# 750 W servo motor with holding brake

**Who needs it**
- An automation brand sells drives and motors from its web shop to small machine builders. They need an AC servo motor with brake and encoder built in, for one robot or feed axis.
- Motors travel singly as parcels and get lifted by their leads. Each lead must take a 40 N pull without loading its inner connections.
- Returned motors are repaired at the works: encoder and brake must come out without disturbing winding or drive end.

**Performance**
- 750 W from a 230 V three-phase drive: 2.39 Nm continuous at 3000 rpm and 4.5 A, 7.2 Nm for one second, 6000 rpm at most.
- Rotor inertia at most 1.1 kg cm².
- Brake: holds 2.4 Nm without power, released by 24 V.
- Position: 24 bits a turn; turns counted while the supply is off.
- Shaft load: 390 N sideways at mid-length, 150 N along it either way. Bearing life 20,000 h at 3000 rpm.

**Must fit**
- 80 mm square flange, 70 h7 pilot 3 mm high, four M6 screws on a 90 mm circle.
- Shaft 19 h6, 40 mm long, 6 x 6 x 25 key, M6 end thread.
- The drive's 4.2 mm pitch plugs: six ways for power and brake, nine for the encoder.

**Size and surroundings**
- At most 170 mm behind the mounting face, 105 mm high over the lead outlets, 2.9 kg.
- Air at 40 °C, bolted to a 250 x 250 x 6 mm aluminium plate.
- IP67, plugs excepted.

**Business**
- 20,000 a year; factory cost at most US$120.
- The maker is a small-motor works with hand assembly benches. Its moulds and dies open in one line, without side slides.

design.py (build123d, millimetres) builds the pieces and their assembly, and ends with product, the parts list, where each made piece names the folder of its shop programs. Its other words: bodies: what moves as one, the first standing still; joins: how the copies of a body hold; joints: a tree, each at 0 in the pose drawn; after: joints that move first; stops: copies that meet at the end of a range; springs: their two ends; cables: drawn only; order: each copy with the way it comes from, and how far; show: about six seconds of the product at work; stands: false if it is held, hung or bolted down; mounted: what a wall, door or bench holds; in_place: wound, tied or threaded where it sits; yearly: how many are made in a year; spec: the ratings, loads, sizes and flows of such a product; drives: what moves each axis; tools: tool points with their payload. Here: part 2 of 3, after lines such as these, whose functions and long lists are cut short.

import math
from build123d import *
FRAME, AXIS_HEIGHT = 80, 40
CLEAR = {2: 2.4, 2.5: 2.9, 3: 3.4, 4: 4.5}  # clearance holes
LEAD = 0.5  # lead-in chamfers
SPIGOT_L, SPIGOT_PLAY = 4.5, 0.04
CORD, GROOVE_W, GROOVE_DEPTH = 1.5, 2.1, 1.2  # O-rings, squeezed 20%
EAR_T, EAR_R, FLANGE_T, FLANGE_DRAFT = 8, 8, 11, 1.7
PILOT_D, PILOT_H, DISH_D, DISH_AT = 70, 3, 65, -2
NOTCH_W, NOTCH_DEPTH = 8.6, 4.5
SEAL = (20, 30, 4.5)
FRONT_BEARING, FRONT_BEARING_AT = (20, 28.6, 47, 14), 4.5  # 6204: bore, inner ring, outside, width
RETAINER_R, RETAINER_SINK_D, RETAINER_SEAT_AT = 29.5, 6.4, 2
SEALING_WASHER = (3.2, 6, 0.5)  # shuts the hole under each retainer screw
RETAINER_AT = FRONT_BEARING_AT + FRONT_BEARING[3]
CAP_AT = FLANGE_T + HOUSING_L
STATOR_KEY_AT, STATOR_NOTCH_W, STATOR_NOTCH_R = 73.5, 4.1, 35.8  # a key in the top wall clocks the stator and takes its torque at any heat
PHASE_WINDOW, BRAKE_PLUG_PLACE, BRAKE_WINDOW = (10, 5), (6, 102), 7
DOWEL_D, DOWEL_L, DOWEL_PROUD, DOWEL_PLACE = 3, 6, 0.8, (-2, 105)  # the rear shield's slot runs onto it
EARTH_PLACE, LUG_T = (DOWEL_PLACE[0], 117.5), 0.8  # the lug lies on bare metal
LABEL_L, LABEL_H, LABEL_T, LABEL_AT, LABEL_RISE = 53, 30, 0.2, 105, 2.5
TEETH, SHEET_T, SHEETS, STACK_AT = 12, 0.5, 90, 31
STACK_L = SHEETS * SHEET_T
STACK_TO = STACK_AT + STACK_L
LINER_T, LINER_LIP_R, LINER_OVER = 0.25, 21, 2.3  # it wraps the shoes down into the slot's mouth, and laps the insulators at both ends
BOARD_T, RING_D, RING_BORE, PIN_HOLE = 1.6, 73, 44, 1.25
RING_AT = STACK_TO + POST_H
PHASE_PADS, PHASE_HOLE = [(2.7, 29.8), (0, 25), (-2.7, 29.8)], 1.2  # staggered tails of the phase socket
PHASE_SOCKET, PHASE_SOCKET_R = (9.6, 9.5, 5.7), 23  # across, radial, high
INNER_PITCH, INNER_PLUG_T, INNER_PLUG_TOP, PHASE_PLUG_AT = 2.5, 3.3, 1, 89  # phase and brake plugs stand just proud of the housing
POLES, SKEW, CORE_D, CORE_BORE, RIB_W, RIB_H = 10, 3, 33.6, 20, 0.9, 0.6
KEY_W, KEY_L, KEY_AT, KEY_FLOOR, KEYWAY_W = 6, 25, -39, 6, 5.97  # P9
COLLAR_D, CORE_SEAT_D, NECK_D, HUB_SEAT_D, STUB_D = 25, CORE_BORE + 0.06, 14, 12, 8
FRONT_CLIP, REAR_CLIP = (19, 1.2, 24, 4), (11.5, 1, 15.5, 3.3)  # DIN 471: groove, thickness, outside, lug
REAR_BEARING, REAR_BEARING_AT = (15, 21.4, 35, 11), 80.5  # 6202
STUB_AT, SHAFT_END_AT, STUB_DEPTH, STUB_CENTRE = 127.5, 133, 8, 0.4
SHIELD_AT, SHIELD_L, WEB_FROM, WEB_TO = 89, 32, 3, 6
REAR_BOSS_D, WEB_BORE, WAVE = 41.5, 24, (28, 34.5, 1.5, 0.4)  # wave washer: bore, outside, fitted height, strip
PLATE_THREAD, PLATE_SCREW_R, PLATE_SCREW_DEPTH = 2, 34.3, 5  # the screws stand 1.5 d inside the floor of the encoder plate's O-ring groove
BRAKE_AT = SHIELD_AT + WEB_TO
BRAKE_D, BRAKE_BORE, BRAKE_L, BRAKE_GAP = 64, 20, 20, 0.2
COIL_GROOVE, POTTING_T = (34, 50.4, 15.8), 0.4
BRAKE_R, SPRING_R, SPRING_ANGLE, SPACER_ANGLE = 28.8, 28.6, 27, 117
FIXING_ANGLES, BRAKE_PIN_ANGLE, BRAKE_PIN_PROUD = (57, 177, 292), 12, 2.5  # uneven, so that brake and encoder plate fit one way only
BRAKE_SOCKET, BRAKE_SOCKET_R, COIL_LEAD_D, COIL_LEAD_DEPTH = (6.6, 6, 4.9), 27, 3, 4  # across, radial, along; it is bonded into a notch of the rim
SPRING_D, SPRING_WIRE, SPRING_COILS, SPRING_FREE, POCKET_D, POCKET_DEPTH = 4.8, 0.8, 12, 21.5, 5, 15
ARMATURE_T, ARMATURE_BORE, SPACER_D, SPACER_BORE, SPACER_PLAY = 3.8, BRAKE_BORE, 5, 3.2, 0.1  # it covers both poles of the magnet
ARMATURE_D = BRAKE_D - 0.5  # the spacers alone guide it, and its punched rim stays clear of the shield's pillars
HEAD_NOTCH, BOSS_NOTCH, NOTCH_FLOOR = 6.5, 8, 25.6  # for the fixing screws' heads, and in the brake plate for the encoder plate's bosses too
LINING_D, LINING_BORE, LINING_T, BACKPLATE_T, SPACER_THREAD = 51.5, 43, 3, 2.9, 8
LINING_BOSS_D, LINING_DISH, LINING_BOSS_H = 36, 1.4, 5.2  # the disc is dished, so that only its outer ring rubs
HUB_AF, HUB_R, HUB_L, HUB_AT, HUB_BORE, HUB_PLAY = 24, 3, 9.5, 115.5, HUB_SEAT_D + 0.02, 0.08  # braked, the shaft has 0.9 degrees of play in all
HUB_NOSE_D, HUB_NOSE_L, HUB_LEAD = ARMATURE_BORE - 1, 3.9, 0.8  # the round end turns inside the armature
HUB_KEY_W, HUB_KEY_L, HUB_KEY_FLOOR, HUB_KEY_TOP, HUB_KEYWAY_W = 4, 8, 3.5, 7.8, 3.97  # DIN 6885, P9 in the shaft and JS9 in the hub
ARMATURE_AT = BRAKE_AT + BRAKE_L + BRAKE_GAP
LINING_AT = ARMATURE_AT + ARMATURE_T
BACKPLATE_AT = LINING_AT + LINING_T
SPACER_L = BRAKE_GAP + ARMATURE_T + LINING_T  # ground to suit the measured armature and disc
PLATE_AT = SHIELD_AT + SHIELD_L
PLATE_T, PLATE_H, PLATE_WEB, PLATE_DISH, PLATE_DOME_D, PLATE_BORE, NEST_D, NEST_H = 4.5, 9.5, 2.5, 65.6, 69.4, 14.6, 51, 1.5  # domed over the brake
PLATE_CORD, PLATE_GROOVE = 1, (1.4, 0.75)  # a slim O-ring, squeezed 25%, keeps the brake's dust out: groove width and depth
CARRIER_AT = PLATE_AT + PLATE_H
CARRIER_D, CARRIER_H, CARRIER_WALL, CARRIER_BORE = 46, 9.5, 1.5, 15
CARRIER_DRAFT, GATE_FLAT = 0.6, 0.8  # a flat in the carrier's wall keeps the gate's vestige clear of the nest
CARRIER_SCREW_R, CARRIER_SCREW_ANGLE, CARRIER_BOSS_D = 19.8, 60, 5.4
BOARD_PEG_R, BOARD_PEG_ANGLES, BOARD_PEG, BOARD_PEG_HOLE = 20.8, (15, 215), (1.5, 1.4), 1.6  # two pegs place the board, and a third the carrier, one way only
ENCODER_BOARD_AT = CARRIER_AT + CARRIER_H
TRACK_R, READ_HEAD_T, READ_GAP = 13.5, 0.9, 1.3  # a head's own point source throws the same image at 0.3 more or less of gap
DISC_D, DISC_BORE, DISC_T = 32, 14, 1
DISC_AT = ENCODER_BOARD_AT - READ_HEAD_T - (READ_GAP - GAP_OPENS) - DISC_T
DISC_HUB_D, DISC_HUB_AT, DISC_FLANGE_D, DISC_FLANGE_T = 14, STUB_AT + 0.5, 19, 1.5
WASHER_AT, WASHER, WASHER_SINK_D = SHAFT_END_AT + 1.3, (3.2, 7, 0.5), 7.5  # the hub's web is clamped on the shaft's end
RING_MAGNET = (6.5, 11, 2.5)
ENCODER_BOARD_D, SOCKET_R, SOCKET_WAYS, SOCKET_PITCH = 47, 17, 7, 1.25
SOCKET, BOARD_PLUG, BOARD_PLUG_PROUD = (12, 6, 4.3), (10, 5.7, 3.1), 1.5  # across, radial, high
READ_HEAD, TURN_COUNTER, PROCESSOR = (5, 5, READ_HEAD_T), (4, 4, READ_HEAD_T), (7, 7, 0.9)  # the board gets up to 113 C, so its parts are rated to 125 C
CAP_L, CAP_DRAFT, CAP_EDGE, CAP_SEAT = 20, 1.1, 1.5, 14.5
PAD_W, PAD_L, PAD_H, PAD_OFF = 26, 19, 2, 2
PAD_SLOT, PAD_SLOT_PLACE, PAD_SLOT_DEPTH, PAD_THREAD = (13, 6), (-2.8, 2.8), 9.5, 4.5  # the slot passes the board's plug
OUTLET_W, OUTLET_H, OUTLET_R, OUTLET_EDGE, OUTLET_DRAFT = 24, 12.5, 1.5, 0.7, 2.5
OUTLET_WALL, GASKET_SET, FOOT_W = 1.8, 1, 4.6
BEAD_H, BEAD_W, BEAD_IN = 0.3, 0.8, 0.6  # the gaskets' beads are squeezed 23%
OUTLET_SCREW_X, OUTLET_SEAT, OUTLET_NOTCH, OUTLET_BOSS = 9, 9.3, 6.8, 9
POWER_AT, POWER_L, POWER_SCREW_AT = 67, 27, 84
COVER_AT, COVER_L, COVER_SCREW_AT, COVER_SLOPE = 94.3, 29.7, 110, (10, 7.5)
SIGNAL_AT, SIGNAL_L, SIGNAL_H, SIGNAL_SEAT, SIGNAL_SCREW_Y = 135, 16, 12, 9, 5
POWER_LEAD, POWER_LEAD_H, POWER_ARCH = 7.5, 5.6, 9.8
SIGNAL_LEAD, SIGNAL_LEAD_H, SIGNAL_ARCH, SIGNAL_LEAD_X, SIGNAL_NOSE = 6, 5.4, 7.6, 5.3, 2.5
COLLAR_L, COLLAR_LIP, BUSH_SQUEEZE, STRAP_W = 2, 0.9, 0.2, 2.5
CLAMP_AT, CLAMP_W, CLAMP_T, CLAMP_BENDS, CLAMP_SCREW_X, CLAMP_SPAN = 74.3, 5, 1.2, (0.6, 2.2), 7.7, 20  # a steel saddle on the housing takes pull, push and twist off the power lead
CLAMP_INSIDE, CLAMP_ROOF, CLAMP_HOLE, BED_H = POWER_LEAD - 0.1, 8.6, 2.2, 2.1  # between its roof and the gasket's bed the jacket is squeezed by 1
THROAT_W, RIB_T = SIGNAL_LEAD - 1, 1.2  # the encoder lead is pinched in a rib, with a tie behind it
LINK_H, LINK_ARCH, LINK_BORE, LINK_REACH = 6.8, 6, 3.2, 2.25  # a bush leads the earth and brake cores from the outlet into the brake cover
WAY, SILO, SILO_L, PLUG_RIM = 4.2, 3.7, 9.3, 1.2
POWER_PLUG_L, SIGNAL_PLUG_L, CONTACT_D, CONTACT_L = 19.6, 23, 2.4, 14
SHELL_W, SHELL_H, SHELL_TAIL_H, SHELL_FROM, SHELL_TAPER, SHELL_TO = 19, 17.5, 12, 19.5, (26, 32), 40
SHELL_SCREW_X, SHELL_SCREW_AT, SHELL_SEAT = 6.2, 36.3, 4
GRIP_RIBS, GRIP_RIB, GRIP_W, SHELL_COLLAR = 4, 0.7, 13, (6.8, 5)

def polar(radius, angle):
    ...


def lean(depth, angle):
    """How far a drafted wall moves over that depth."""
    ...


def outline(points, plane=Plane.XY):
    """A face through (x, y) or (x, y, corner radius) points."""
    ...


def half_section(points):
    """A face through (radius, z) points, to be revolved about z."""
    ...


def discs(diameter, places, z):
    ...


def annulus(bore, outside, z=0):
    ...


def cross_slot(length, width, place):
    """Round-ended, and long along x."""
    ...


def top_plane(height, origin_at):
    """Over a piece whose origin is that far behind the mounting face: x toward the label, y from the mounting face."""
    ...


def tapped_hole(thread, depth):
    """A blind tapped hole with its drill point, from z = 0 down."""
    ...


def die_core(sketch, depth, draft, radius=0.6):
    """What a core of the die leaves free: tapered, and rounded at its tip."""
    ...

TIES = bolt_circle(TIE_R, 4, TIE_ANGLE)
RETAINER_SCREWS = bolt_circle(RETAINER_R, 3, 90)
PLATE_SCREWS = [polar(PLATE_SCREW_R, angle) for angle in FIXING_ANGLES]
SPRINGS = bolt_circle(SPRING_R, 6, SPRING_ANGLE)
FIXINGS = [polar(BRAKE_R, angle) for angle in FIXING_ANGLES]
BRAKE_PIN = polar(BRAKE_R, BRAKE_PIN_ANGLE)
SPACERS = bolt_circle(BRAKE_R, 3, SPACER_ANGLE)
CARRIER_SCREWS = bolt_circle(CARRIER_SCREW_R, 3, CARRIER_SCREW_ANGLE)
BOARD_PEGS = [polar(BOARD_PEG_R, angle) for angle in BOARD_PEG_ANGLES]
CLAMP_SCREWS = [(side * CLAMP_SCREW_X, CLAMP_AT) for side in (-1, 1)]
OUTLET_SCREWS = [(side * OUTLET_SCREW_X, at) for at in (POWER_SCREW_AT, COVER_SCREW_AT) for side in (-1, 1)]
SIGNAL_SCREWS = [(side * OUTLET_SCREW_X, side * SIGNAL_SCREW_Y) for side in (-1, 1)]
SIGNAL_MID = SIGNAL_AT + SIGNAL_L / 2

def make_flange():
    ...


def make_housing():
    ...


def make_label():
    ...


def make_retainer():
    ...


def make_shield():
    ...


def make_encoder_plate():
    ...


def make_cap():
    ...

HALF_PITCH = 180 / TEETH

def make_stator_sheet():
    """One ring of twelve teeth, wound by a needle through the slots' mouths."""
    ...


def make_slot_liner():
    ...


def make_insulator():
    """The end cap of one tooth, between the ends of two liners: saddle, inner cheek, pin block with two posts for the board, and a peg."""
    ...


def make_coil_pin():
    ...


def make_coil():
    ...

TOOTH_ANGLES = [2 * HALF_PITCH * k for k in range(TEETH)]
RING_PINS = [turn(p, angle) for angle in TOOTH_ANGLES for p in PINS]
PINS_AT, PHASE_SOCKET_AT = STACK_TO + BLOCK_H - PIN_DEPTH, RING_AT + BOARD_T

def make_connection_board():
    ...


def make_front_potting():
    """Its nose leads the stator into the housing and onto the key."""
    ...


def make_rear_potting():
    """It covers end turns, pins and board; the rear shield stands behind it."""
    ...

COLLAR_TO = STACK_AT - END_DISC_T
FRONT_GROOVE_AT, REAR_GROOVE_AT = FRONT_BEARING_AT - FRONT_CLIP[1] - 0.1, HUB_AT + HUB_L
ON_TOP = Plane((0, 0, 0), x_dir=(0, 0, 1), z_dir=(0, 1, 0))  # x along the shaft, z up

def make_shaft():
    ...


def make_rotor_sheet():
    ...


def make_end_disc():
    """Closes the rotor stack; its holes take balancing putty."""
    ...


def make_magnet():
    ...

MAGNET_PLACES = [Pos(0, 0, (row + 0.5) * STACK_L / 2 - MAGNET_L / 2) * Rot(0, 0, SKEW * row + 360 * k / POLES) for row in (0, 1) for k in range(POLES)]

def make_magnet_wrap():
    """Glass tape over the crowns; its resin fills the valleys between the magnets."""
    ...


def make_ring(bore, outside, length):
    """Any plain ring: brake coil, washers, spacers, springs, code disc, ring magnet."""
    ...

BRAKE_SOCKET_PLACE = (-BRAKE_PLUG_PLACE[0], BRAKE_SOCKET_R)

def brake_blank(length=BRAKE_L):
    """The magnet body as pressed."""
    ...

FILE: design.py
def make_brake_body():
    with BuildPart() as body:
        add(brake_blank())
        extrude(discs(POCKET_D, SPRINGS, BRAKE_L), -POCKET_DEPTH, mode=Mode.SUBTRACT)
        with Locations(*[(*p, BRAKE_L) for p in SPACERS]):
            add(tapped_hole(3, SPACER_THREAD), mode=Mode.SUBTRACT)
        with BuildSketch(top_plane(BRAKE_SOCKET_R, BRAKE_AT)):
            add(discs(COIL_LEAD_D, [BRAKE_PLUG_PLACE], 0))
        extrude(amount=-COIL_LEAD_DEPTH, mode=Mode.SUBTRACT)
    return body.part


BRAKE_COIL = (COIL_GROOVE[0] + 2 * POTTING_T, COIL_GROOVE[1] - 2 * POTTING_T, COIL_GROOVE[2] - 2 * POTTING_T)
BRAKE_COIL_AT = BRAKE_AT + BRAKE_L - COIL_GROOVE[2]


def make_potting():
    """It also lines the hole for the coil's leads."""
    with BuildPart() as resin:
        extrude(annulus(*COIL_GROOVE[:2]), COIL_GROOVE[2] - POTTING_T / 2)
        for diameter, mode in ((COIL_LEAD_D, Mode.ADD), (COIL_LEAD_D - 2 * POTTING_T, Mode.SUBTRACT)):
            with BuildSketch(top_plane(BRAKE_SOCKET_R, BRAKE_COIL_AT)):
                add(discs(diameter, [BRAKE_PLUG_PLACE], 0))
            extrude(amount=-COIL_LEAD_DEPTH, mode=mode)
        extrude(annulus(*BRAKE_COIL[:2]), BRAKE_COIL[2], mode=Mode.SUBTRACT)
    return resin.part


def notched_rim(diameter, *notches):
    """A brake plate's outline with open notches, each kind as (width, floor radius, angles)."""
    with BuildSketch() as face:
        Circle(diameter / 2)
        for width, floor, angles in notches:
            with Locations(*[Rot(0, 0, angle) * Pos(floor + 1.5 * width, 0) for angle in angles]):
                SlotCenterToCenter(2 * width, width, mode=Mode.SUBTRACT)
        fillet([v for v in face.vertices() if abs(math.hypot(v.X, v.Y) - diameter / 2) < 0.01 and abs(v.Y) > 0.01], 1)
    return face.sketch


ARMATURE_NOTCHES = ((HEAD_NOTCH, NOTCH_FLOOR, FIXING_ANGLES), (SPACER_D + SPACER_PLAY, BRAKE_R - SPACER_D / 2 - 0.2, [SPACER_ANGLE + 120 * k for k in range(3)]))
BACKPLATE_NOTCHES = (BOSS_NOTCH, NOTCH_FLOOR, FIXING_ANGLES)


def make_armature():
    with BuildPart() as armature:
        extrude(notched_rim(ARMATURE_D, *ARMATURE_NOTCHES), ARMATURE_T)
        extrude(discs(ARMATURE_BORE, [(0, 0)], 0), ARMATURE_T, mode=Mode.SUBTRACT)
    return armature.part


def make_backplate():
    with BuildPart() as plate:
        extrude(notched_rim(BRAKE_D, BACKPLATE_NOTCHES), BACKPLATE_T)
        extrude(discs(LINING_BORE, [(0, 0)], 0), BACKPLATE_T, mode=Mode.SUBTRACT)
        extrude(discs(CLEAR[3], SPACERS, 0), BACKPLATE_T, mode=Mode.SUBTRACT)
    return plate.part


def rounded_square(side, radius, z):
    with BuildSketch(Plane.XY.offset(z)) as face:
        RectangleRounded(side, side, radius)
    return face.sketch


LINING_SQUARE, LINING_CORNER = HUB_AF + HUB_PLAY, HUB_R - 0.5
LINING_BACK = [(LINING_BOSS_D / 2, LINING_BOSS_H), (LINING_BORE / 2 - 0.5, LINING_T), (LINING_D / 2, LINING_T)]


def lining_body():
    with BuildPart() as disc:
        revolve(half_section([(0, LINING_DISH), (LINING_BOSS_D / 2, LINING_DISH), (LINING_BORE / 2, 0), (LINING_D / 2, 0), *LINING_BACK[::-1], (0, LINING_BOSS_H)]), Axis.Z)
    return disc.part


def make_friction_disc(skin=0):
    """With a skin on its two rubbing faces and in its square, it is the pressed blank."""
    with BuildPart() as disc:
        add(lining_body())
        if skin:
            extrude(annulus(LINING_BORE, LINING_D), -skin)
            extrude(annulus(LINING_BOSS_D + 4, LINING_D, LINING_T), skin)
        extrude(rounded_square(LINING_SQUARE - 2 * skin, LINING_CORNER - skin, 0), LINING_BOSS_H, mode=Mode.SUBTRACT)
        extrude(rounded_square(LINING_SQUARE + 2 * LEAD, LINING_CORNER + LEAD, LINING_BOSS_H), -LEAD - skin, taper=45, mode=Mode.SUBTRACT)
    return disc.part


def hub_body():
    """A chamfer on the square centres the friction disc."""
    with BuildPart() as hub:
        extrude(discs(HUB_NOSE_D, [(0, 0)], 0), HUB_NOSE_L)
        square = rounded_square(HUB_AF, HUB_R, HUB_NOSE_L + HUB_LEAD)
        extrude(square, -HUB_LEAD, taper=45)
        extrude(square, HUB_L - HUB_NOSE_L - HUB_LEAD)
    return hub.part


def make_brake_hub(stock=0):
    with BuildPart() as hub:
        add(hub_body())
        with BuildSketch():
            Circle(HUB_BORE / 2 - stock)
            Rectangle(HUB_KEY_W - 2 * stock, HUB_KEY_TOP - stock, align=(Align.CENTER, Align.MIN))
        extrude(amount=HUB_L, mode=Mode.SUBTRACT)
    return hub.part


def make_spacer():
    return make_ring(SPACER_BORE, SPACER_D, SPACER_L)


def make_brake_spring():
    return make_ring(SPRING_D - 2 * SPRING_WIRE, SPRING_D, POCKET_DEPTH + BRAKE_GAP)


# Encoder
DISC_HUB_L, DISC_SEAT, WASHER_SEAT, STUB_SEAT = [at - DISC_HUB_AT for at in (DISC_AT + DISC_T, DISC_AT, WASHER_AT, SHAFT_END_AT)]
DISC_HUB_OUT = [(DISC_BORE / 2 - 0.35, DISC_HUB_L), (DISC_BORE / 2 - 0.05, DISC_HUB_L - 0.3), (DISC_BORE / 2 - 0.05, DISC_SEAT), (DISC_FLANGE_D / 2, DISC_SEAT), (DISC_FLANGE_D / 2, DISC_SEAT - DISC_FLANGE_T),
                (DISC_HUB_D / 2, DISC_SEAT - DISC_FLANGE_T), (DISC_HUB_D / 2, 0)]
MAGNET_POCKET = [(RING_MAGNET[1] / 2 + 0.35, DISC_HUB_L), (RING_MAGNET[1] / 2 + 0.05, DISC_HUB_L - 0.3), (RING_MAGNET[1] / 2 + 0.05, DISC_HUB_L - RING_MAGNET[2]), (WASHER_SINK_D / 2, DISC_HUB_L - RING_MAGNET[2])]
STUB_BORE = STUB_D + 0.01  # H6
STUB_SOCKET = [(STUB_BORE / 2 + 0.4, 0), (STUB_BORE / 2, 0.4), (STUB_BORE / 2, STUB_SEAT)]


def make_disc_hub():
    web = [(CLEAR[3] / 2, STUB_SEAT), (CLEAR[3] / 2, WASHER_SEAT), (WASHER_SINK_D / 2, WASHER_SEAT)]
    with BuildPart() as hub:
        revolve(half_section([*DISC_HUB_OUT, *STUB_SOCKET, *web, *MAGNET_POCKET[::-1]]), Axis.Z)
    return hub.part


def flatted_disc(radius, z):
    """The carrier's outline, with the flat for its gate toward -y."""
    with BuildSketch(Plane.XY.offset(z)) as face:
        Circle(radius)
        with Locations((0, GATE_FLAT - radius)):
            Rectangle(2 * radius, radius, align=(Align.CENTER, Align.MAX), mode=Mode.SUBTRACT)
    return face.sketch


def make_carrier():
    """Sits in the plate's nest and holds the board over the disc."""
    mouth = CARRIER_D / 2 - CARRIER_WALL + lean(CARRIER_H, CARRIER_DRAFT)
    with BuildPart() as carrier:
        extrude(flatted_disc(CARRIER_D / 2, 0), CARRIER_H, taper=CARRIER_DRAFT)
        add(die_core(flatted_disc(mouth, CARRIER_H), CARRIER_WALL - CARRIER_H, CARRIER_DRAFT), mode=Mode.SUBTRACT)
        extrude(discs(CARRIER_BORE + 0.1, [(0, 0)], CARRIER_WALL), -CARRIER_WALL, taper=2, mode=Mode.SUBTRACT)
        with BuildSketch():
            with PolarLocations(CARRIER_SCREW_R, 3, CARRIER_SCREW_ANGLE):
                Circle(CARRIER_BOSS_D / 2)
                Rectangle(CARRIER_BOSS_D / 2 - 0.3, CARRIER_BOSS_D, align=(Align.MIN, Align.CENTER))
        extrude(amount=CARRIER_H, taper=CARRIER_DRAFT)
        extrude(discs(CLEAR[2.5] + 0.1, CARRIER_SCREWS, CARRIER_H), -CARRIER_H, taper=CARRIER_DRAFT, mode=Mode.SUBTRACT)
        extrude(discs(BOARD_PEG[0] + 1.8, BOARD_PEGS, 0), CARRIER_H, taper=CARRIER_DRAFT)
        extrude(discs(BOARD_PEG[0], BOARD_PEGS, CARRIER_H), BOARD_PEG[1], taper=2)
        extrude(discs(BOARD_PEG[0], BOARD_PEGS[:1], 0), -BOARD_PEG[1], taper=2)
    return carrier.part


def make_encoder_board():
    with BuildPart() as board:
        extrude(discs(ENCODER_BOARD_D, [(0, 0)], 0), BOARD_T)
        extrude(discs(2.7, CARRIER_SCREWS, 0), BOARD_T, mode=Mode.SUBTRACT)
        extrude(discs(BOARD_PEG_HOLE, BOARD_PEGS, 0), BOARD_T, mode=Mode.SUBTRACT)
    return board.part


# Outlets
def outlet_shell(length, height, screws, seat, slope=None):
    """An open box about its middle. Its rim presses the gasket; its feet stop on the metal."""
    with BuildPart() as room:
        with BuildSketch(Plane.XY.offset(GASKET_SET)):
            RectangleRounded(OUTLET_W - 2 * OUTLET_WALL, length - 2 * OUTLET_WALL, 0.8)
        extrude(amount=height - OUTLET_WALL - GASKET_SET, taper=OUTLET_DRAFT)
        extrude(screw_bays(screws, length, OUTLET_BOSS, height), -height, taper=1, mode=Mode.SUBTRACT)
        if slope:
            split(bisect_by=slope.offset(-OUTLET_WALL), keep=Keep.BOTTOM)
        fillet(room.edges().filter_by(Plane.XY).group_by(Axis.Z)[-1], 0.3)
    with BuildPart() as shell:
        with BuildSketch(Plane.XY.offset(GASKET_SET)):
            RectangleRounded(OUTLET_W, length, OUTLET_R)
        extrude(amount=height - GASKET_SET, taper=OUTLET_DRAFT)
        fillet(shell.edges().group_by(Axis.Z)[-1], OUTLET_EDGE)
        if slope:
            split(bisect_by=slope, keep=Keep.BOTTOM)
        extrude(screw_bays(screws, length, OUTLET_NOTCH, height), seat - height, taper=3, mode=Mode.SUBTRACT)
        add(room.part, mode=Mode.SUBTRACT)
        extrude(discs(FOOT_W, screws, 0), GASKET_SET)
        extrude(discs(CLEAR[2] + 0.2, screws, 0), seat, taper=1, mode=Mode.SUBTRACT)
    return shell.part


def screw_bays(screws, length, width, z):
    """Round each screw a bay that is open to the side, and to the end where the screw stands in a corner."""
    with BuildSketch(Plane.XY.offset(z)) as face:
        for x, y in screws:
            if length / 2 - abs(y) < OUTLET_NOTCH / 2:
                with Locations((x + math.copysign(width, x), y + math.copysign(width, y))):
                    RectangleRounded(3 * width, 3 * width, width / 2)
            else:
                SlotCenterPoint((x + math.copysign(width, x), y), (x, y), width)
    return face.sketch


def arch(x, y, centre, width):
    """The opening of a lead's bush in a plane across the outlet; it widens toward the gasket."""
    with BuildSketch(Plane.XZ.offset(-y)) as face:
        with BuildLine():
            left, right = (x - width / 2, centre), (x + width / 2, centre)
            ThreePointArc(left, (x, centre + width / 2), right)
            Polyline(right, (right[0] + 0.25, GASKET_SET), (left[0] - 0.25, GASKET_SET), left)
        make_face()
    return face.sketch


POWER_SCREWS = [(x, at - POWER_AT - POWER_L / 2) for x, at in OUTLET_SCREWS[:2]]
COVER_SCREWS = [(x, at - COVER_AT - COVER_L / 2) for x, at in OUTLET_SCREWS[2:]]
WALL_REACH = OUTLET_WALL + 0.6  # the drafted front wall, from its foot outside to its head inside
BUSH_L = WALL_REACH + COLLAR_L


def hanging_rib(place, size, foot, height):
    """A rib under an outlet's roof, of that size at its foot"""
    with BuildPart() as rib:
        with BuildSketch(Plane.XY.offset(foot)):
            with Locations(place):
                RectangleRounded(*size, 0.3)
        extrude(amount=height - OUTLET_WALL / 2 - foot, taper=-0.6)
    return rib.part


def link_way(length, way):
    """The opening for the link bush in an end wall"""
    with BuildPart() as opening:
        extrude(arch(0, way * length / 2, LINK_H, LINK_ARCH), LINK_REACH, dir=(0, -way, 0))
    return opening.part


def link_stop(length, way):
    return hanging_rib((0, way * (length / 2 - LINK_REACH - 0.3)), (LINK_ARCH + 1.6, RIB_T), LINK_H + LINK_BORE / 2 + 0.3, OUTLET_H)


def make_power_outlet():
    with BuildPart() as outlet:
        add(outlet_shell(POWER_L, OUTLET_H, POWER_SCREWS, OUTLET_SEAT))
        extrude(arch(0, -POWER_L / 2, POWER_LEAD_H, POWER_ARCH), WALL_REACH, dir=(0, 1, 0), mode=Mode.SUBTRACT)
        add(link_stop(POWER_L, 1))
        add(link_way(POWER_L, 1), mode=Mode.SUBTRACT)
    return outlet.part


def make_brake_cover():
    run, fall = COVER_SLOPE
    with BuildPart() as cover:
        add(outlet_shell(COVER_L, OUTLET_H, COVER_SCREWS, OUTLET_SEAT, Plane((0, COVER_L / 2 - run, OUTLET_H), z_dir=(0, fall, run))))
        add(link_stop(COVER_L, -1))
        add(link_way(COVER_L, -1), mode=Mode.SUBTRACT)
    return cover.part


THROAT_Y = BUSH_L + 0.1 - SIGNAL_L / 2
TIE_Y, TIE_HEAD = THROAT_Y + RIB_T + 0.1, 3.5


def make_encoder_outlet():
    with BuildPart() as outlet:
        add(outlet_shell(SIGNAL_L, SIGNAL_H, SIGNAL_SCREWS, SIGNAL_SEAT))
        extrude(arch(SIGNAL_LEAD_X, -SIGNAL_L / 2, SIGNAL_LEAD_H, SIGNAL_ARCH), WALL_REACH, dir=(0, 1, 0), mode=Mode.SUBTRACT)
        # The rib that pinches the jacket takes a pull from the tie, and a second one behind the tie's head a push
        add(hanging_rib((SIGNAL_LEAD_X, THROAT_Y + RIB_T / 2), (OUTLET_W - OUTLET_WALL - 2 * SIGNAL_LEAD_X, RIB_T), SIGNAL_LEAD_H - THROAT_W / 2, SIGNAL_H))
        extrude(arch(SIGNAL_LEAD_X, THROAT_Y - 0.2, SIGNAL_LEAD_H, THROAT_W), RIB_T + 0.4, dir=(0, 1, 0), mode=Mode.SUBTRACT)
        add(hanging_rib((SIGNAL_LEAD_X - SIGNAL_LEAD + 0.3, TIE_Y + TIE_HEAD + 0.2 + RIB_T / 2), (2.4, RIB_T), SIGNAL_LEAD_H - 1, SIGNAL_H))
    return outlet.part


def clamp_points(inset):
    """The saddle's section, that far from its underside."""
    foot, top = CLAMP_BENDS
    side = [(CLAMP_SPAN / 2, inset), (CLAMP_INSIDE / 2 + inset, inset, foot + CLAMP_T - inset), (CLAMP_INSIDE / 2 + inset, CLAMP_ROOF + inset, top + inset)]
    return [*[(-p[0], *p[1:]) for p in side], *side[::-1]]


def make_lead_clamp():
    with BuildPart() as clamp:
        extrude(outline([*clamp_points(0), *clamp_points(CLAMP_T)[::-1]], Plane.XZ), CLAMP_W / 2, both=True)
        extrude(discs(CLAMP_HOLE, [(x, 0) for x, _ in CLAMP_SCREWS], 0), CLAMP_T, mode=Mode.SUBTRACT)
    return clamp.part


def bush(lead, centre, width, nose):
    """A rubber bush from the outlet's front face inward; its collar catches behind the wall."""
    with BuildPart() as rubber:
        extrude(arch(0, 0.6, centre, width + 2 * BUSH_SQUEEZE), WALL_REACH - 0.6, dir=(0, 1, 0))
        with BuildSketch(Plane.XZ.offset(-WALL_REACH)):
            with Locations((0, GASKET_SET)):
                RectangleRounded(width + 2 * COLLAR_LIP, centre + width / 2 + 0.15 - GASKET_SET, 0.5, align=(Align.CENTER, Align.MIN))
        extrude(amount=-COLLAR_L)
        with BuildSketch(Plane.XZ.offset(-0.6)):
            with Locations((0, centre)):
                Circle(min(width / 2 - 0.15, centre - GASKET_SET - 0.05))
        extrude(amount=nose + 0.6)
        with BuildSketch(Plane.XZ):
            with Locations((0, centre)):
                Circle(lead / 2 - 0.05)
        extrude(amount=10, both=True, mode=Mode.SUBTRACT)
    return rubber.part


def make_power_bush():
    return bush(POWER_LEAD, POWER_LEAD_H, POWER_ARCH, 0)


def make_encoder_bush():
    return bush(SIGNAL_LEAD, SIGNAL_LEAD_H, SIGNAL_ARCH, SIGNAL_NOSE)


LINK_AT, LINK_L = POWER_AT + POWER_L - LINK_REACH, COVER_AT - POWER_AT - POWER_L + 2 * LINK_REACH


def make_link_bush():
    """Squeezed by the end walls of both covers."""
    with BuildPart() as rubber:
        extrude(arch(0, 0, LINK_H, LINK_ARCH + 2 * BUSH_SQUEEZE), LINK_L, dir=(0, 1, 0))
        with BuildSketch(Plane.XZ):
            with Locations((0, LINK_H)):
                Circle(LINK_BORE / 2)
        extrude(amount=-LINK_L, mode=Mode.SUBTRACT)
    return rubber.part


GASKET_L = COVER_AT + COVER_L - POWER_AT
GASKET_MID = POWER_AT + GASKET_L / 2


def gasket_face(length, screws):
    with BuildSketch() as face:
        RectangleRounded(OUTLET_W, length, OUTLET_R)
        add(screw_bays(screws, length, FOOT_W + 0.2, 0), mode=Mode.SUBTRACT)
    return face.sketch


def bead(length, screws):
    """Runs under an outlet's rim, inside its screws."""
    with BuildPart() as ridge:
        with BuildSketch(Plane.XY.offset(GASKET_SET)):
            add(gasket_face(length, screws))
            offset(amount=-BEAD_IN)
            offset(amount=-BEAD_W, mode=Mode.SUBTRACT)
        extrude(amount=BEAD_H)
    return ridge.part


def make_power_gasket():
    """One bead for the power outlet and one for the brake cover, a bed under the lead's clamp, and windows that pass the plugs and the earth lug."""
    with BuildPart() as gasket:
        extrude(gasket_face(GASKET_L, [(x, at - GASKET_MID) for x, at in OUTLET_SCREWS]), GASKET_SET)
        for front, length, screws in ((POWER_AT, POWER_L, POWER_SCREWS), (COVER_AT, COVER_L, COVER_SCREWS)):
            with Locations((0, front + length / 2 - GASKET_MID)):
                add(bead(length, screws))
        with Locations((0, CLAMP_AT - GASKET_MID, 0)):
            Box(CLAMP_INSIDE - 1, CLAMP_W, BED_H, align=(Align.CENTER, Align.CENTER, Align.MIN))
        with BuildSketch(Plane(origin=(0, -GASKET_MID, 0))):
            add(cross_slot(*PHASE_WINDOW, (0, PHASE_PLUG_AT)))
            add(discs(BRAKE_WINDOW, [BRAKE_PLUG_PLACE, EARTH_PLACE], 0))
            SlotCenterPoint((DOWEL_PLACE[0], (DOWEL_PLACE[1] + EARTH_PLACE[1]) / 2), DOWEL_PLACE, LUG_BARREL + 0.8)
            with Locations((0, CLAMP_AT)), GridLocations((CLAMP_SPAN + CLAMP_INSIDE) / 2, 0, 2, 1):
                RectangleRounded((CLAMP_SPAN - CLAMP_INSIDE) / 2 + 0.3, CLAMP_W + 0.4, 0.3)
        extrude(amount=GASKET_SET, mode=Mode.SUBTRACT)
    return gasket.part


def make_encoder_gasket():
    """Its window passes the board's plug, and keeps the cores off the edge of the cap's slot."""
    with BuildPart() as gasket:
        extrude(gasket_face(SIGNAL_L, SIGNAL_SCREWS), GASKET_SET)
        add(bead(SIGNAL_L, SIGNAL_SCREWS))
        extrude(cross_slot(PAD_SLOT[0] - 1, PAD_SLOT[1] - 1, PAD_SLOT_PLACE), GASKET_SET, mode=Mode.SUBTRACT)
    return gasket.part


# Bought parts
def make_cap_screw(thread, length):
    """ISO 4762"""
    head, socket = {3: (5.5, 2.5), 4: (7, 3)}[thread]
    with BuildPart() as screw:
        tip = 0.12 * thread
        revolve(half_section([(0, -length), (thread / 2 - tip, -length), (thread / 2, tip - length), (thread / 2, 0), (head / 2, 0), (head / 2, 0.9 * thread), (head / 2 - 0.09 * thread, thread), (0, thread)]), Axis.Z)
        with BuildSketch(Plane.XY.offset(thread)):
            RegularPolygon(socket / 2, 6, major_radius=False)
        extrude(amount=-0.55 * thread, mode=Mode.SUBTRACT)
    return screw.part


def make_button_screw(thread, length):
    """ISO 7380"""
    head, high, socket = {3: (5.7, 1.65, 2)}[thread]
    with BuildPart() as screw:
        tip = 0.12 * thread
        revolve(half_section([(0, -length), (thread / 2 - tip, -length), (thread / 2, tip - length), (thread / 2, 0), (head / 2, 0), (head / 2, 0.3 * high), (0.33 * head, 0.85 * high, 1), (0.22 * head, high), (0, high)]), Axis.Z)
        with BuildSketch(Plane.XY.offset(high)):
            RegularPolygon(socket / 2, 6, major_radius=False)
        extrude(amount=-0.6 * high, mode=Mode.SUBTRACT)
    return screw.part


def make_pan_screw(thread, length):
    """ISO 7045, and the 2.2 tapping screw"""
    head, high = {2: (4, 1.6), 2.2: (4.2, 1.8), 2.5: (5, 2.1), 3: (5.6, 2.4)}[thread]
    with BuildPart() as screw:
        tip = 0.12 * thread
        revolve(half_section([(0, -length), (thread / 2 - tip, -length), (thread / 2, tip - length), (thread / 2, 0), (head / 2, 0), (head / 2, high, 0.55 * high), (0, high)]), Axis.Z)
        with BuildSketch(Plane.XY.offset(high)):
            Rectangle(0.55 * head, 0.14 * head)
            Rectangle(0.14 * head, 0.55 * head)
        extrude(amount=-0.55 * high, mode=Mode.SUBTRACT)
    return screw.part


def raceway(radius, width):
    return [(radius, 0.35 * width), (radius - 0.6, 0.37 * width), (radius - 0.6, 0.63 * width), (radius, 0.65 * width)]


def make_inner_ring(bearing):
    bore, land, width = bearing[0] / 2, bearing[1] / 2, bearing[3]
    with BuildPart() as ring:
        revolve(half_section([(bore, 0, 0.5), (land, 0), *raceway(land, width), (land, width), (bore, width, 0.5)]), Axis.Z)
    return ring.part


def make_outer_ring(bearing):
    """With its balls and both seals."""
    _, inner, outside, width = bearing
    land = outside / 2 - (outside - inner) / 6
    with BuildPart() as ring:
        revolve(half_section([(inner / 2 + 0.1, 0.3), (land, 0.3), (land, 0), (outside / 2, 0, 0.6), (outside / 2, width, 0.6), (land, width), (land, width - 0.3), (inner / 2 + 0.1, width - 0.3), *raceway(inner / 2 + 0.1, width)[::-1]]), Axis.Z)
    return ring.part


def make_o_ring(bore, cord=CORD):
    with BuildPart() as ring:
        Torus((bore + cord) / 2, cord / 2)
    return ring.part


def make_shaft_seal():
    """Rubber-cased and 0.2 over its bore, with its open side toward the machine's oil."""
    lip, case, width = SEAL[0] / 2, SEAL[1] / 2 + 0.1, SEAL[2]
    with BuildPart() as seal:
        revolve(half_section([(case, 0), (case, width - 0.4), (case - 0.4, width), (lip + 1, width), (lip + 0.8, 3), (lip - 0.1, 1.2), (lip + 0.5, 0.3), (lip + 1.6, 0.3), (lip + 1.6, width - 1.3, 0.3), (case - 1.3, width - 1.3, 0.3), (case - 1.3, 0)]), Axis.Z)
        with Locations((0, 0, 1.3)):
            Torus(lip + 2, 0.7)
    return seal.part


def make_key():
    """DIN 6885 AB, round at one end."""
    with BuildPart() as key:
        with BuildSketch():
            SlotOverall(2 * KEY_L, KEY_W)
            split(bisect_by=Plane.YZ)
        extrude(amount=KEY_W)
        chamfer(key.edges().group_by(Axis.Z)[-1], 0.3)
    return key.part


def make_hub_key():
    with BuildPart() as key:
        with BuildSketch():
            SlotOverall(HUB_KEY_L, HUB_KEY_W)
        extrude(amount=HUB_KEY_W)
    return key.part


def make_circlip(clip):
    """DIN 471"""
    groove, thick, outside, lug = clip
    eye = groove / 2 + lug - 1.6
    with BuildPart() as ring:
        with BuildSketch():
            with Locations((0, 0.4)):
                Circle(outside / 2 - 0.2)
            with Locations(polar(eye, 270 - 18), polar(eye, 270 + 18)):
                Circle(1.6)
                Circle(0.8, mode=Mode.SUBTRACT)
            Circle(groove / 2, mode=Mode.SUBTRACT)
            Rectangle(1.4, outside, align=(Align.CENTER, Align.MAX), mode=Mode.SUBTRACT)
        extrude(amount=thick)
    return ring.part


def make_wave_washer():
    """Three waves, at its fitted height."""
    bore, outside, high, strip = WAVE
    with BuildPart() as washer:
        extrude(annulus(bore, outside), high)
        for start, level in ((0, 0), (60, strip)):
            with BuildSketch(Plane.XY.offset(level)):
                with PolarLocations(0, 3, start):
                    Polygon((0, 0), polar(outside, -27), polar(outside, 27), align=None)
            extrude(amount=high - strip, mode=Mode.SUBTRACT)
    return washer.part


def make_dowel():
    with BuildPart() as dowel:
        Cylinder(DOWEL_D / 2, DOWEL_L, align=(Align.CENTER, Align.CENTER, Align.MIN))
        chamfer(dowel.edges().filter_by(GeomType.CIRCLE), 0.3)
    return dowel.part


LUG_REACH, LUG_BARREL = 9, 3.2


def make_earth_lug():
    with BuildPart() as lug:
        with BuildSketch():
            Circle(3)
            Rectangle(LUG_REACH, 2.4, align=(Align.MIN, Align.CENTER))
            Circle(1.6, mode=Mode.SUBTRACT)
        extrude(amount=LUG_T)
        with BuildSketch(Plane.YZ.offset(LUG_REACH)):
            with Locations((0, LUG_BARREL / 2)):
                Circle(LUG_BARREL / 2)
        extrude(amount=-4.5)
    return lug.part


def make_chip(size):
    """A part that is soldered flat on the encoder board."""
    with BuildPart() as chip:
        Box(*size, align=(Align.CENTER, Align.CENTER, Align.MIN))
    return chip.part


def keyed_plug(width, length, thickness):
    """A plug housing along y from its tip; a rib off its middle keys it."""
    with BuildPart() as plug:
        with BuildSketch(Plane.XZ):
            RectangleRounded(width, thickness, 0.5)
            with Locations((width / 4, thickness / 2)):
                Rectangle(0.8, 0.6)
        extrude(amount=-length)
        chamfer(plug.edges().group_by(Axis.Y)[0].sort_by(SortBy.LENGTH)[-1], 0.3)
    return plug.part


def make_header(size, plug, seat):
    """A shrouded header along y from its back; the plug's tip lies at the seat."""
    with BuildPart() as header:
        Box(*size, align=(Align.CENTER, Align.MIN, Align.CENTER))
        with Locations((0, *seat)):
            add(plug, mode=Mode.SUBTRACT)
    return header.part


PHASE_PLUG_R, BRAKE_PLUG_R, BOARD_PLUG_R = PHASE_SOCKET_R + 2, BRAKE_SOCKET_R + 1.2, SOCKET_R + SOCKET[1] / 2 + BOARD_PLUG_PROUD - BOARD_PLUG[1]


def make_inner_plug(count, tip):
    return keyed_plug(count * INNER_PITCH + 0.3, FRAME / 2 + INNER_PLUG_TOP - tip, INNER_PLUG_T)


def make_lead_tie(lead):
    """Bites 0.15 into the jacket, between two ribs of the outlet."""
    bore = lead - 0.3
    with BuildPart() as tie:
        extrude(annulus(bore, bore + 1.9), STRAP_W)
        with Locations((bore / 2 + 0.3, 0)):
            Box(TIE_HEAD, TIE_HEAD, TIE_HEAD, align=(Align.MIN, Align.CENTER, Align.MIN))
    return tie.part


def ways(rows):
    return [((column - 1) * WAY, ((rows - 1) / 2 - row) * WAY) for row in range(rows) for column in range(3)]


def make_plug(rows, length):
    """Three ways to a row, each in its silo; silos with rounder corners key it."""
    top = (rows * WAY + PLUG_RIM) / 2
    with BuildPart() as plug:
        with BuildSketch():
            for k, place in enumerate(ways(rows)):
                with Locations(place):
                    RectangleRounded(SILO, SILO, 1.1 if k % 2 else 0.3)
        extrude(amount=SILO_L)
        with BuildSketch(Plane.XY.offset(SILO_L)):
            RectangleRounded(3 * WAY + PLUG_RIM, 2 * top, 0.5)
        extrude(amount=length - SILO_L)
        latch = [(top - 0.5, 12), (top + 1.8, 12), (top + 1.8, 6), (top + 0.6, 6), (top + 0.6, 5), (top + 2, 3), (top + 3, 3), (top + 3, 15.5), (top + 3.8, 16), (top + 3.8, 18.8), (top + 2.2, 18.8), (top + 1.8, 14), (top - 0.5, 14)]
        extrude(outline(latch, Plane.YZ), 2, both=True)
        with Locations((-WAY, top, 14), (WAY, top, 14)):
            Box(1, 3.6, 7)
        extrude(discs(CONTACT_D, ways(rows), 0), length, mode=Mode.SUBTRACT)
    return plug.part


SHELL_SCREWS = [(side * SHELL_SCREW_X, SHELL_SCREW_AT) for side in (-1, 1)]

def make_shell_half(upper):
    """Half of the encoder plug's back shell, which grips the plug and the lead."""
    body, way = (3 * WAY + PLUG_RIM) / 2, 1 if upper else -1
    with BuildPart() as half:
        side = [(0, SHELL_FROM), (SHELL_H / 2, SHELL_FROM), (SHELL_H / 2, SHELL_TAPER[0]), (SHELL_TAIL_H / 2, SHELL_TAPER[1]), (SHELL_TAIL_H / 2, SHELL_TO), (0, SHELL_TO)]
        extrude(outline([(way * y, z) for y, z in side], Plane.YZ), SHELL_W / 2, both=True)
        run, fall = SHELL_TAPER[1] - SHELL_TAPER[0], (SHELL_H - SHELL_TAIL_H) / 2
        with Locations(*[(0, way * (SHELL_H / 2 - fall * k / (GRIP_RIBS + 1)), SHELL_TAPER[0] + run * k / (GRIP_RIBS + 1)) for k in range(1, GRIP_RIBS + 1)]):
            Box(GRIP_W, GRIP_RIB, GRIP_RIB)
        room = [(-body, SHELL_FROM), (body, SHELL_FROM), (body, SHELL_TAPER[0]), (4, SHELL_TAPER[1]), (-4, SHELL_TAPER[1]), (-body, SHELL_TAPER[0])]
        extrude(outline(room, Plane.YZ), body, both=True, mode=Mode.SUBTRACT)
        extrude(discs(SIGNAL_LEAD, [(0, 0)], SHELL_TAPER[1]), SHELL_TO, mode=Mode.SUBTRACT)
        with BuildSketch(Plane.XZ):
            with Locations(*SHELL_SCREWS):
                Circle(CLEAR[2] / 2 if upper else 0.85)
        extrude(amount=SHELL_H, both=True, mode=Mode.SUBTRACT)
        if upper:
            with BuildSketch(Plane.XZ.offset(-SHELL_SEAT)):
                with Locations(*SHELL_SCREWS):
                    Circle(2.3)
            extrude(amount=-SHELL_H, mode=Mode.SUBTRACT)
    return half.part


def make_contact():
    with BuildPart() as contact:
        revolve(half_section([(0.7, 0), (CONTACT_D / 2, 0), (CONTACT_D / 2, CONTACT_L), (0, CONTACT_L), (0, 7), (0.7, 7)]), Axis.Z)
    return contact.part


# Places
MOTOR = Plane((0, 0, AXIS_HEIGHT), x_dir=(-1, 0, 0), z_dir=(0, 1, 0)).location
PAD = Pos(PAD_OFF, SIGNAL_MID, FRAME + PAD_H)


def at(z, place=(0, 0), angle=0):
    """On or beside the axis, z behind the mounting face, looking to the rear."""
    return MOTOR * Pos(*place, z) * Rot(0, 0, angle)


def facing(z, place=(0, 0), angle=0):
    """The same, looking to the front."""
    return at(z, place, angle) * Rot(180, 0, 0)


def lying(face, heading, pitch, roll):
    """A plug with its mating face there and its lead leaving along the heading."""
    return Pos(face) * Rot(0, 0, heading + 90) * Rot(90 - pitch, 0, 0) * Rot(0, 0, roll)


SIGNAL_PLUG = lying((48.6, -33.4, 9.7), 34, -2, 0)
POWER_PLUG = lying((45.5, -7, 7), 62, 12, 180)
SIGNAL_CONTACTS = [p for k, p in enumerate(ways(3)) if k not in (0, 3)]
LUG_PLACE = Pos(*EARTH_PLACE, FRAME) * Rot(0, 0, -90)
PHASE_SOCKET_MID, BOARD_SOCKET_MID = PHASE_SOCKET_AT + PHASE_SOCKET[2] / 2, ENCODER_BOARD_AT + BOARD_T + SOCKET[2] / 2
ROW_SHEETS = SHEETS // 2

if __name__ == "__main__":
    stator_sheet, rotor_sheet, liner, insulator, coil_pin, coil, magnet = make_stator_sheet(), make_rotor_sheet(), make_slot_liner(), make_insulator(), make_coil_pin(), make_coil(), make_magnet()
    end_disc, spring, spacer, contact, dowel = make_end_disc(), make_brake_spring(), make_spacer(), make_contact(), make_dowel()
    phase_plug, brake_plug, board_plug = make_inner_plug(3, PHASE_PLUG_R), make_inner_plug(2, BRAKE_PLUG_R), keyed_plug(*BOARD_PLUG)
    assembly = Compound(children=[
        at(FLANGE_T) * make_housing(),  # Housing-1
        at(0) * make_flange(),  # Flange-1
        at(CAP_AT) * make_cap(),  # Cap-1
        at(SHIELD_AT) * make_shield(),  # Rear shield-1
        Location((FRAME / 2, LABEL_AT, AXIS_HEIGHT + LABEL_RISE), (0, 90, 90)) * make_label(),  # Label-1
        *[facing(NOTCH_DEPTH, p) * make_cap_screw(4, 16) for p in TIES],  # Flange screw
        *[at(CAP_AT + CAP_SEAT, p) * make_cap_screw(4, 25) for p in TIES],  # Cap screw
        at(FLANGE_T + SPIGOT_L / 2) * make_o_ring(71),  # Flange O-ring-1
        at(PLATE_AT + PLATE_T - SPIGOT_L / 2) * make_o_ring(74, PLATE_CORD),  # Plate O-ring-1
        at(CAP_AT - SPIGOT_L / 2) * make_o_ring(73),  # Rear O-ring-1
        Location((*DOWEL_PLACE, FRAME + DOWEL_PROUD - DOWEL_L)) * dowel,  # Dowel-1
        at(BRAKE_AT + BRAKE_PIN_PROUD - DOWEL_L, BRAKE_PIN) * dowel,  # Dowel-2
        Location((0, STATOR_KEY_AT, FRAME - HUB_KEY_W), (0, 0, 90)) * make_hub_key(),  # Stator key-1
        at(DISH_AT) * make_shaft_seal(),  # Shaft seal-1
        at(FRONT_BEARING_AT) * make_outer_ring(FRONT_BEARING),  # Front bearing outer ring-1
        at(FRONT_BEARING_AT) * make_inner_ring(FRONT_BEARING),  # Front bearing inner ring-1
        at(RETAINER_AT) * make_retainer(),  # Bearing retainer-1
        *[facing(RETAINER_SEAT_AT, p) * make_ring(*SEALING_WASHER) for p in RETAINER_SCREWS],  # Sealing washer
        *[facing(RETAINER_SEAT_AT - SEALING_WASHER[2], p) * make_pan_screw(3, 20) for p in RETAINER_SCREWS],  # Retainer screw
        at(REAR_BEARING_AT) * make_outer_ring(REAR_BEARING),  # Rear bearing outer ring-1
        at(REAR_BEARING_AT) * make_inner_ring(REAR_BEARING),  # Rear bearing inner ring-1
        at(REAR_BEARING_AT + REAR_BEARING[3]) * make_wave_washer(),  # Wave washer-1
        at(REAR_BEARING_AT + REAR_BEARING[3] / 2) * make_o_ring(REAR_BEARING[2]),  # Bearing O-ring-1
        *[at(STACK_AT + k * SHEET_T) * stator_sheet for k in range(SHEETS)],  # Stator sheet
        *[at(STACK_AT - LINER_OVER, angle=a + HALF_PITCH) * liner for a in TOOTH_ANGLES],  # Slot liner
        *[at(STACK_TO, angle=a) * insulator for a in TOOTH_ANGLES],  # Tooth insulator
        *[facing(STACK_AT, angle=a) * insulator for a in TOOTH_ANGLES],  # Tooth insulator
        *[at(STACK_AT + STACK_L / 2, angle=a) * coil for a in TOOTH_ANGLES],  # Stator coil
        *[at(PINS_AT, p) * coil_pin for p in RING_PINS],  # Coil pin
        at(RING_AT) * make_connection_board(),  # Connection board-1
        at(PHASE_SOCKET_MID, (0, PHASE_SOCKET_R)) * make_header(PHASE_SOCKET, phase_plug, (PHASE_PLUG_R - PHASE_SOCKET_R, PHASE_PLUG_AT - PHASE_SOCKET_MID)),  # Phase socket-1
        at(PHASE_PLUG_AT, (0, PHASE_PLUG_R)) * phase_plug,  # Phase plug-1
        at(0) * make_front_potting(),  # Front potting-1
        at(0) * make_rear_potting(),  # Rear potting-1
        LUG_PLACE * make_earth_lug(),  # Earth lug-1
        Location((*EARTH_PLACE, FRAME + LUG_T)) * make_pan_screw(3, 8),  # Earth screw-1
        at(0) * make_shaft(),  # Shaft-1
        at(KEY_AT, (0, KEY_FLOOR)) * ON_TOP.location * make_key(),  # Key-1
        at(FRONT_BEARING_AT - FRONT_CLIP[1]) * make_circlip(FRONT_CLIP),  # Front circlip-1
        *[at(STACK_AT + k * SHEET_T, angle=SKEW * (k // ROW_SHEETS)) * rotor_sheet for k in range(SHEETS)],  # Rotor sheet
        *[at(z) * end_disc for z in (COLLAR_TO, STACK_TO)],  # Rotor end disc
        *[at(STACK_AT) * place * magnet for place in MAGNET_PLACES],  # Rotor magnet
        at(STACK_AT) * make_magnet_wrap(),  # Magnet wrap-1
        at(BRAKE_AT) * make_brake_body(),  # Brake body-1
        at(BRAKE_COIL_AT) * make_ring(*BRAKE_COIL),  # Brake coil-1
        at(BRAKE_COIL_AT) * make_potting(),  # Coil potting-1
        at(BRAKE_PLUG_PLACE[1], BRAKE_SOCKET_PLACE) * make_header(BRAKE_SOCKET, brake_plug, (BRAKE_PLUG_R - BRAKE_SOCKET_R, 0)),  # Brake socket-1
        at(BRAKE_PLUG_PLACE[1], (BRAKE_SOCKET_PLACE[0], BRAKE_PLUG_R)) * brake_plug,  # Brake plug-1
        *[at(BRAKE_AT + BRAKE_L - POCKET_DEPTH, p) * spring for p in SPRINGS],  # Brake spring
        at(ARMATURE_AT) * make_armature(),  # Armature-1
        at(LINING_AT) * make_friction_disc(),  # Friction disc-1
        *[at(BRAKE_AT + BRAKE_L, p) * spacer for p in SPACERS],  # Brake spacer
        at(BACKPLATE_AT) * make_backplate(),  # Brake plate-1
        *[at(BACKPLATE_AT + BACKPLATE_T, p) * make_button_screw(3, 16) for p in SPACERS],  # Brake plate screw
        *[at(BRAKE_AT + BRAKE_L, p) * make_cap_screw(3, 25) for p in FIXINGS],  # Brake fixing screw
        at(HUB_AT) * make_brake_hub(),  # Brake hub-1
        at(HUB_AT + HUB_L / 2, (0, HUB_KEY_FLOOR)) * ON_TOP.location * make_hub_key(),  # Hub key-1
        at(REAR_GROOVE_AT) * make_circlip(REAR_CLIP),  # Hub circlip-1
        at(PLATE_AT) * make_encoder_plate(),  # Encoder plate-1
        *[at(PLATE_AT + PLATE_T, p) * make_pan_screw(PLATE_THREAD, 8) for p in PLATE_SCREWS],  # Encoder plate screw
        at(CARRIER_AT) * make_carrier(),  # Encoder carrier-1
        at(DISC_HUB_AT) * make_disc_hub(),  # Encoder hub-1
        at(DISC_AT) * make_ring(DISC_BORE, DISC_D, DISC_T),  # Code disc-1
        at(DISC_AT + DISC_T - RING_MAGNET[2]) * make_ring(*RING_MAGNET),  # Encoder magnet-1
        at(WASHER_AT) * make_ring(*WASHER),  # Hub washer-1
        at(WASHER_AT + WASHER[2]) * make_button_screw(3, 8),  # Hub screw-1
        at(ENCODER_BOARD_AT) * make_encoder_board(),  # Encoder board-1
        *[at(ENCODER_BOARD_AT - READ_HEAD_T, (0, way * TRACK_R)) * make_chip(READ_HEAD) for way in (1, -1)],  # Reading head
        at(ENCODER_BOARD_AT - READ_HEAD_T) * make_chip(TURN_COUNTER),  # Turn counter-1
        at(ENCODER_BOARD_AT + BOARD_T) * make_chip(PROCESSOR),  # Encoder processor-1
        at(BOARD_SOCKET_MID, (0, SOCKET_R - SOCKET[1] / 2)) * make_header(SOCKET, board_plug, (BOARD_PLUG_R - SOCKET_R + SOCKET[1] / 2, 0)),  # Encoder socket-1
        at(BOARD_SOCKET_MID, (0, BOARD_PLUG_R)) * board_plug,  # Board plug-1
        *[at(ENCODER_BOARD_AT + BOARD_T, p) * make_pan_screw(2.5, 16) for p in CARRIER_SCREWS],  # Encoder board screw
        Location((0, GASKET_MID, FRAME)) * make_power_gasket(),  # Power gasket-1
        Location((0, POWER_AT + POWER_L / 2, FRAME)) * make_power_outlet(),  # Power outlet-1
        Location((0, COVER_AT + COVER_L / 2, FRAME)) * make_brake_cover(),  # Brake cover-1
        Location((0, POWER_AT, FRAME)) * make_power_bush(),  # Power bush-1
        Location((0, LINK_AT, FRAME)) * make_link_bush(),  # Link bush-1
        Location((0, CLAMP_AT, FRAME)) * make_lead_clamp(),  # Lead clamp-1
        *[Location((*p, FRAME + CLAMP_T)) * make_pan_screw(2, 4) for p in CLAMP_SCREWS],  # Clamp screw
        PAD * make_encoder_gasket(),  # Encoder gasket-1
        PAD * make_encoder_outlet(),  # Encoder outlet-1
        PAD * Pos(SIGNAL_LEAD_X, -SIGNAL_L / 2) * make_encoder_bush(),  # Encoder bush-1
        PAD * Location((SIGNAL_LEAD_X, TIE_Y, SIGNAL_LEAD_H), (-90, 0, 180)) * make_lead_tie(SIGNAL_LEAD),  # Encoder lead tie-1
        *[Location((*p, FRAME + OUTLET_SEAT)) * make_pan_screw(2, 12) for p in OUTLET_SCREWS],  # Outlet screw
        *[PAD * Pos(*p, SIGNAL_SEAT) * make_pan_screw(2, 12) for p in SIGNAL_SCREWS],  # Outlet screw
        POWER_PLUG * make_plug(2, POWER_PLUG_L),  # Power plug-1
        SIGNAL_PLUG * make_plug(3, SIGNAL_PLUG_L),  # Encoder plug-1
        *[POWER_PLUG * Pos(*p, 1) * contact for p in ways(2)],  # Plug contact
        *[SIGNAL_PLUG * Pos(*p, 1) * contact for p in SIGNAL_CONTACTS],  # Plug contact
        SIGNAL_PLUG * make_shell_half(True),  # Upper back shell-1
        SIGNAL_PLUG * make_shell_half(False),  # Lower back shell-1
        *[SIGNAL_PLUG * Pos(x, SHELL_SEAT, z) * Rot(-90, 0, 0) * make_pan_screw(2.2, 9.5) for x, z in SHELL_SCREWS],  # Back shell screw
    ])


def spot(place, x=0, y=0, z=0):
    return tuple(round(v, 2) for v in (place * Pos(x, y, z)).position)


def heading(place):
    """Into a plug, from behind."""
    return tuple(round(-v, 3) for v in Plane(place).z_dir)


def wire(diameter, colour, *points):
    """Each point is a place, or a place and a direction."""
    return {"d": diameter, "finish": colour + " plastic", "through": [["frame", *map(list, p)] if len(p) == 2 else ["frame", list(p)] for p in points]}


REAR, FRONT, UP, DOWN = (0, 1, 0), (0, -1, 0), (0, 0, 1), (0, 0, -1)
POWER_Z, SIGNAL_X, SIGNAL_Z = FRAME + POWER_LEAD_H, PAD_OFF + SIGNAL_LEAD_X, FRAME + PAD_H + SIGNAL_LEAD_H
POWER_STRIP, SIGNAL_STRIP = CLAMP_AT + CLAMP_W, SIGNAL_MID + TIE_Y + STRAP_W + 0.3  # where the jackets end
POWER_CORE, BRAKE_CORE, SIGNAL_CORE = 1.8, 1.1, 0.7
LINK_Z, PLUG_Z = FRAME + LINK_H, FRAME + INNER_PLUG_TOP
LOOP_R = 29.5
SLEEVE_FROM, SLEEVE_TO, NECK_TO, NECK_WAY = (76, 60.5, 21), (66, 44, 11), (62, 35, 10.8), (-0.4, -0.92, 0)
POWER_PATH = [((0, POWER_STRIP, POWER_Z), FRONT), ((0, POWER_AT - 2, POWER_Z), FRONT), (4, 45, 90.5), (20, 33, 101.5), (43, 32, 100.5), (73, 32.5, 95), (98, 36, 90.5), (116, 50, 84), (113, 74, 66), (97, 81, 42), SLEEVE_FROM, SLEEVE_TO]
SIGNAL_PATH = [((SIGNAL_X, SIGNAL_STRIP, SIGNAL_Z), FRONT), ((SIGNAL_X, SIGNAL_AT - SIGNAL_NOSE, SIGNAL_Z), FRONT), (19, 120, 88.8), (50, 107, 88.2), (94, 87, 89.2), (122, 80.5, 79.6), (144, 73, 57.5), (151.5, 60.5, 36), (144.5, 41, 17.5), (115, 16, 8.5),
               (spot(SIGNAL_PLUG, z=SHELL_TO + SHELL_COLLAR[1]), heading(SIGNAL_PLUG)), (spot(SIGNAL_PLUG, z=SHELL_TAPER[1]), heading(SIGNAL_PLUG))]
CORE_COLOURS = ["#d23a3a", "white", "black", "green yellow", "#c79a72", "#3f8fd0"]  # U, V, W, earth, brake, brake
SIGNAL_COLOURS = ["#c79a72", "#3f8fd0", "white", "#e08aa0", "#d23a3a", "black", "grey"]  # 5 V, ground, data pair, battery pair, shield


def plug_core(k, way, across, up, sag):
    end = ways(2)[way]
    start, entry = Vector(NECK_TO) + Vector(0.92 * across, -0.4 * across, up), spot(POWER_PLUG, *end, POWER_PLUG_L)
    middle = (start + Vector(entry)) / 2 - Vector(0, 0, sag)
    return wire(POWER_CORE if k < 4 else BRAKE_CORE, CORE_COLOURS[k], (spot(Pos(start)), NECK_WAY), spot(Pos(middle)), (entry, heading(POWER_PLUG)), (spot(POWER_PLUG, *end, CONTACT_L + 1), heading(POWER_PLUG)))


def phase_cores(k):
    """From the jacket to the plug, and on through its contact and the socket's pin to the pad."""
    x, way = 1.9 * (k - 1), INNER_PITCH * (k - 1)
    entry = ((way, PHASE_PLUG_AT, PLUG_Z - 0.4), DOWN)
    return [wire(POWER_CORE, CORE_COLOURS[k], ((x, POWER_STRIP, POWER_Z), REAR), (((x + way) / 2, PHASE_PLUG_AT - 5.5, POWER_Z + 0.5), REAR), entry),
            wire(PHASE_HOLE - 0.3, "silver", entry, (spot(at(PHASE_PLUG_AT, (-way, PHASE_PADS[k][1] + 3.4))), DOWN), (spot(at(PHASE_SOCKET_AT, PHASE_PADS[k])), FRONT))]


def earth_core():
    """It has the most slack, so that it is the last to be pulled."""
    x = -0.7
    return wire(POWER_CORE, CORE_COLOURS[3], ((x, POWER_STRIP, POWER_Z + 1.8), REAR), ((x, POWER_SCREW_AT, POWER_Z + 2.5), REAR), ((x, LINK_AT, LINK_Z), REAR), ((x, LINK_AT + LINK_L, LINK_Z), REAR),
                (EARTH_PLACE[0] - 1.5, 102.5, FRAME + 4.2), (spot(LUG_PLACE, LUG_REACH, 0, LUG_BARREL / 2), REAR))


def brake_cores(side):
    """From the jacket to the brake's plug, and from the coil to its socket."""
    (x, y), across, up = BRAKE_PLUG_PLACE, 0.8, 0.57 * side
    way, tail = x + side * INNER_PITCH / 2, x + side * 0.6
    return [wire(BRAKE_CORE, CORE_COLOURS[4 + (side > 0)], ((1.35 + up, POWER_STRIP, POWER_Z + 1.6), REAR), ((1.35 + up, POWER_SCREW_AT, POWER_Z + 2.3), REAR), ((across, LINK_AT, LINK_Z + up), REAR), ((across, LINK_AT + LINK_L, LINK_Z + up), REAR),
                 (way - 1.6, y - 0.8, LINK_Z - 1.4 + up), ((way, y, PLUG_Z - 0.4), DOWN)),
            wire(0.6, "#3f8fd0", ((tail, y, AXIS_HEIGHT + math.sqrt((BRAKE_COIL[1] / 2) ** 2 - tail**2)), UP), ((tail, y, AXIS_HEIGHT + BRAKE_SOCKET_R), UP))]
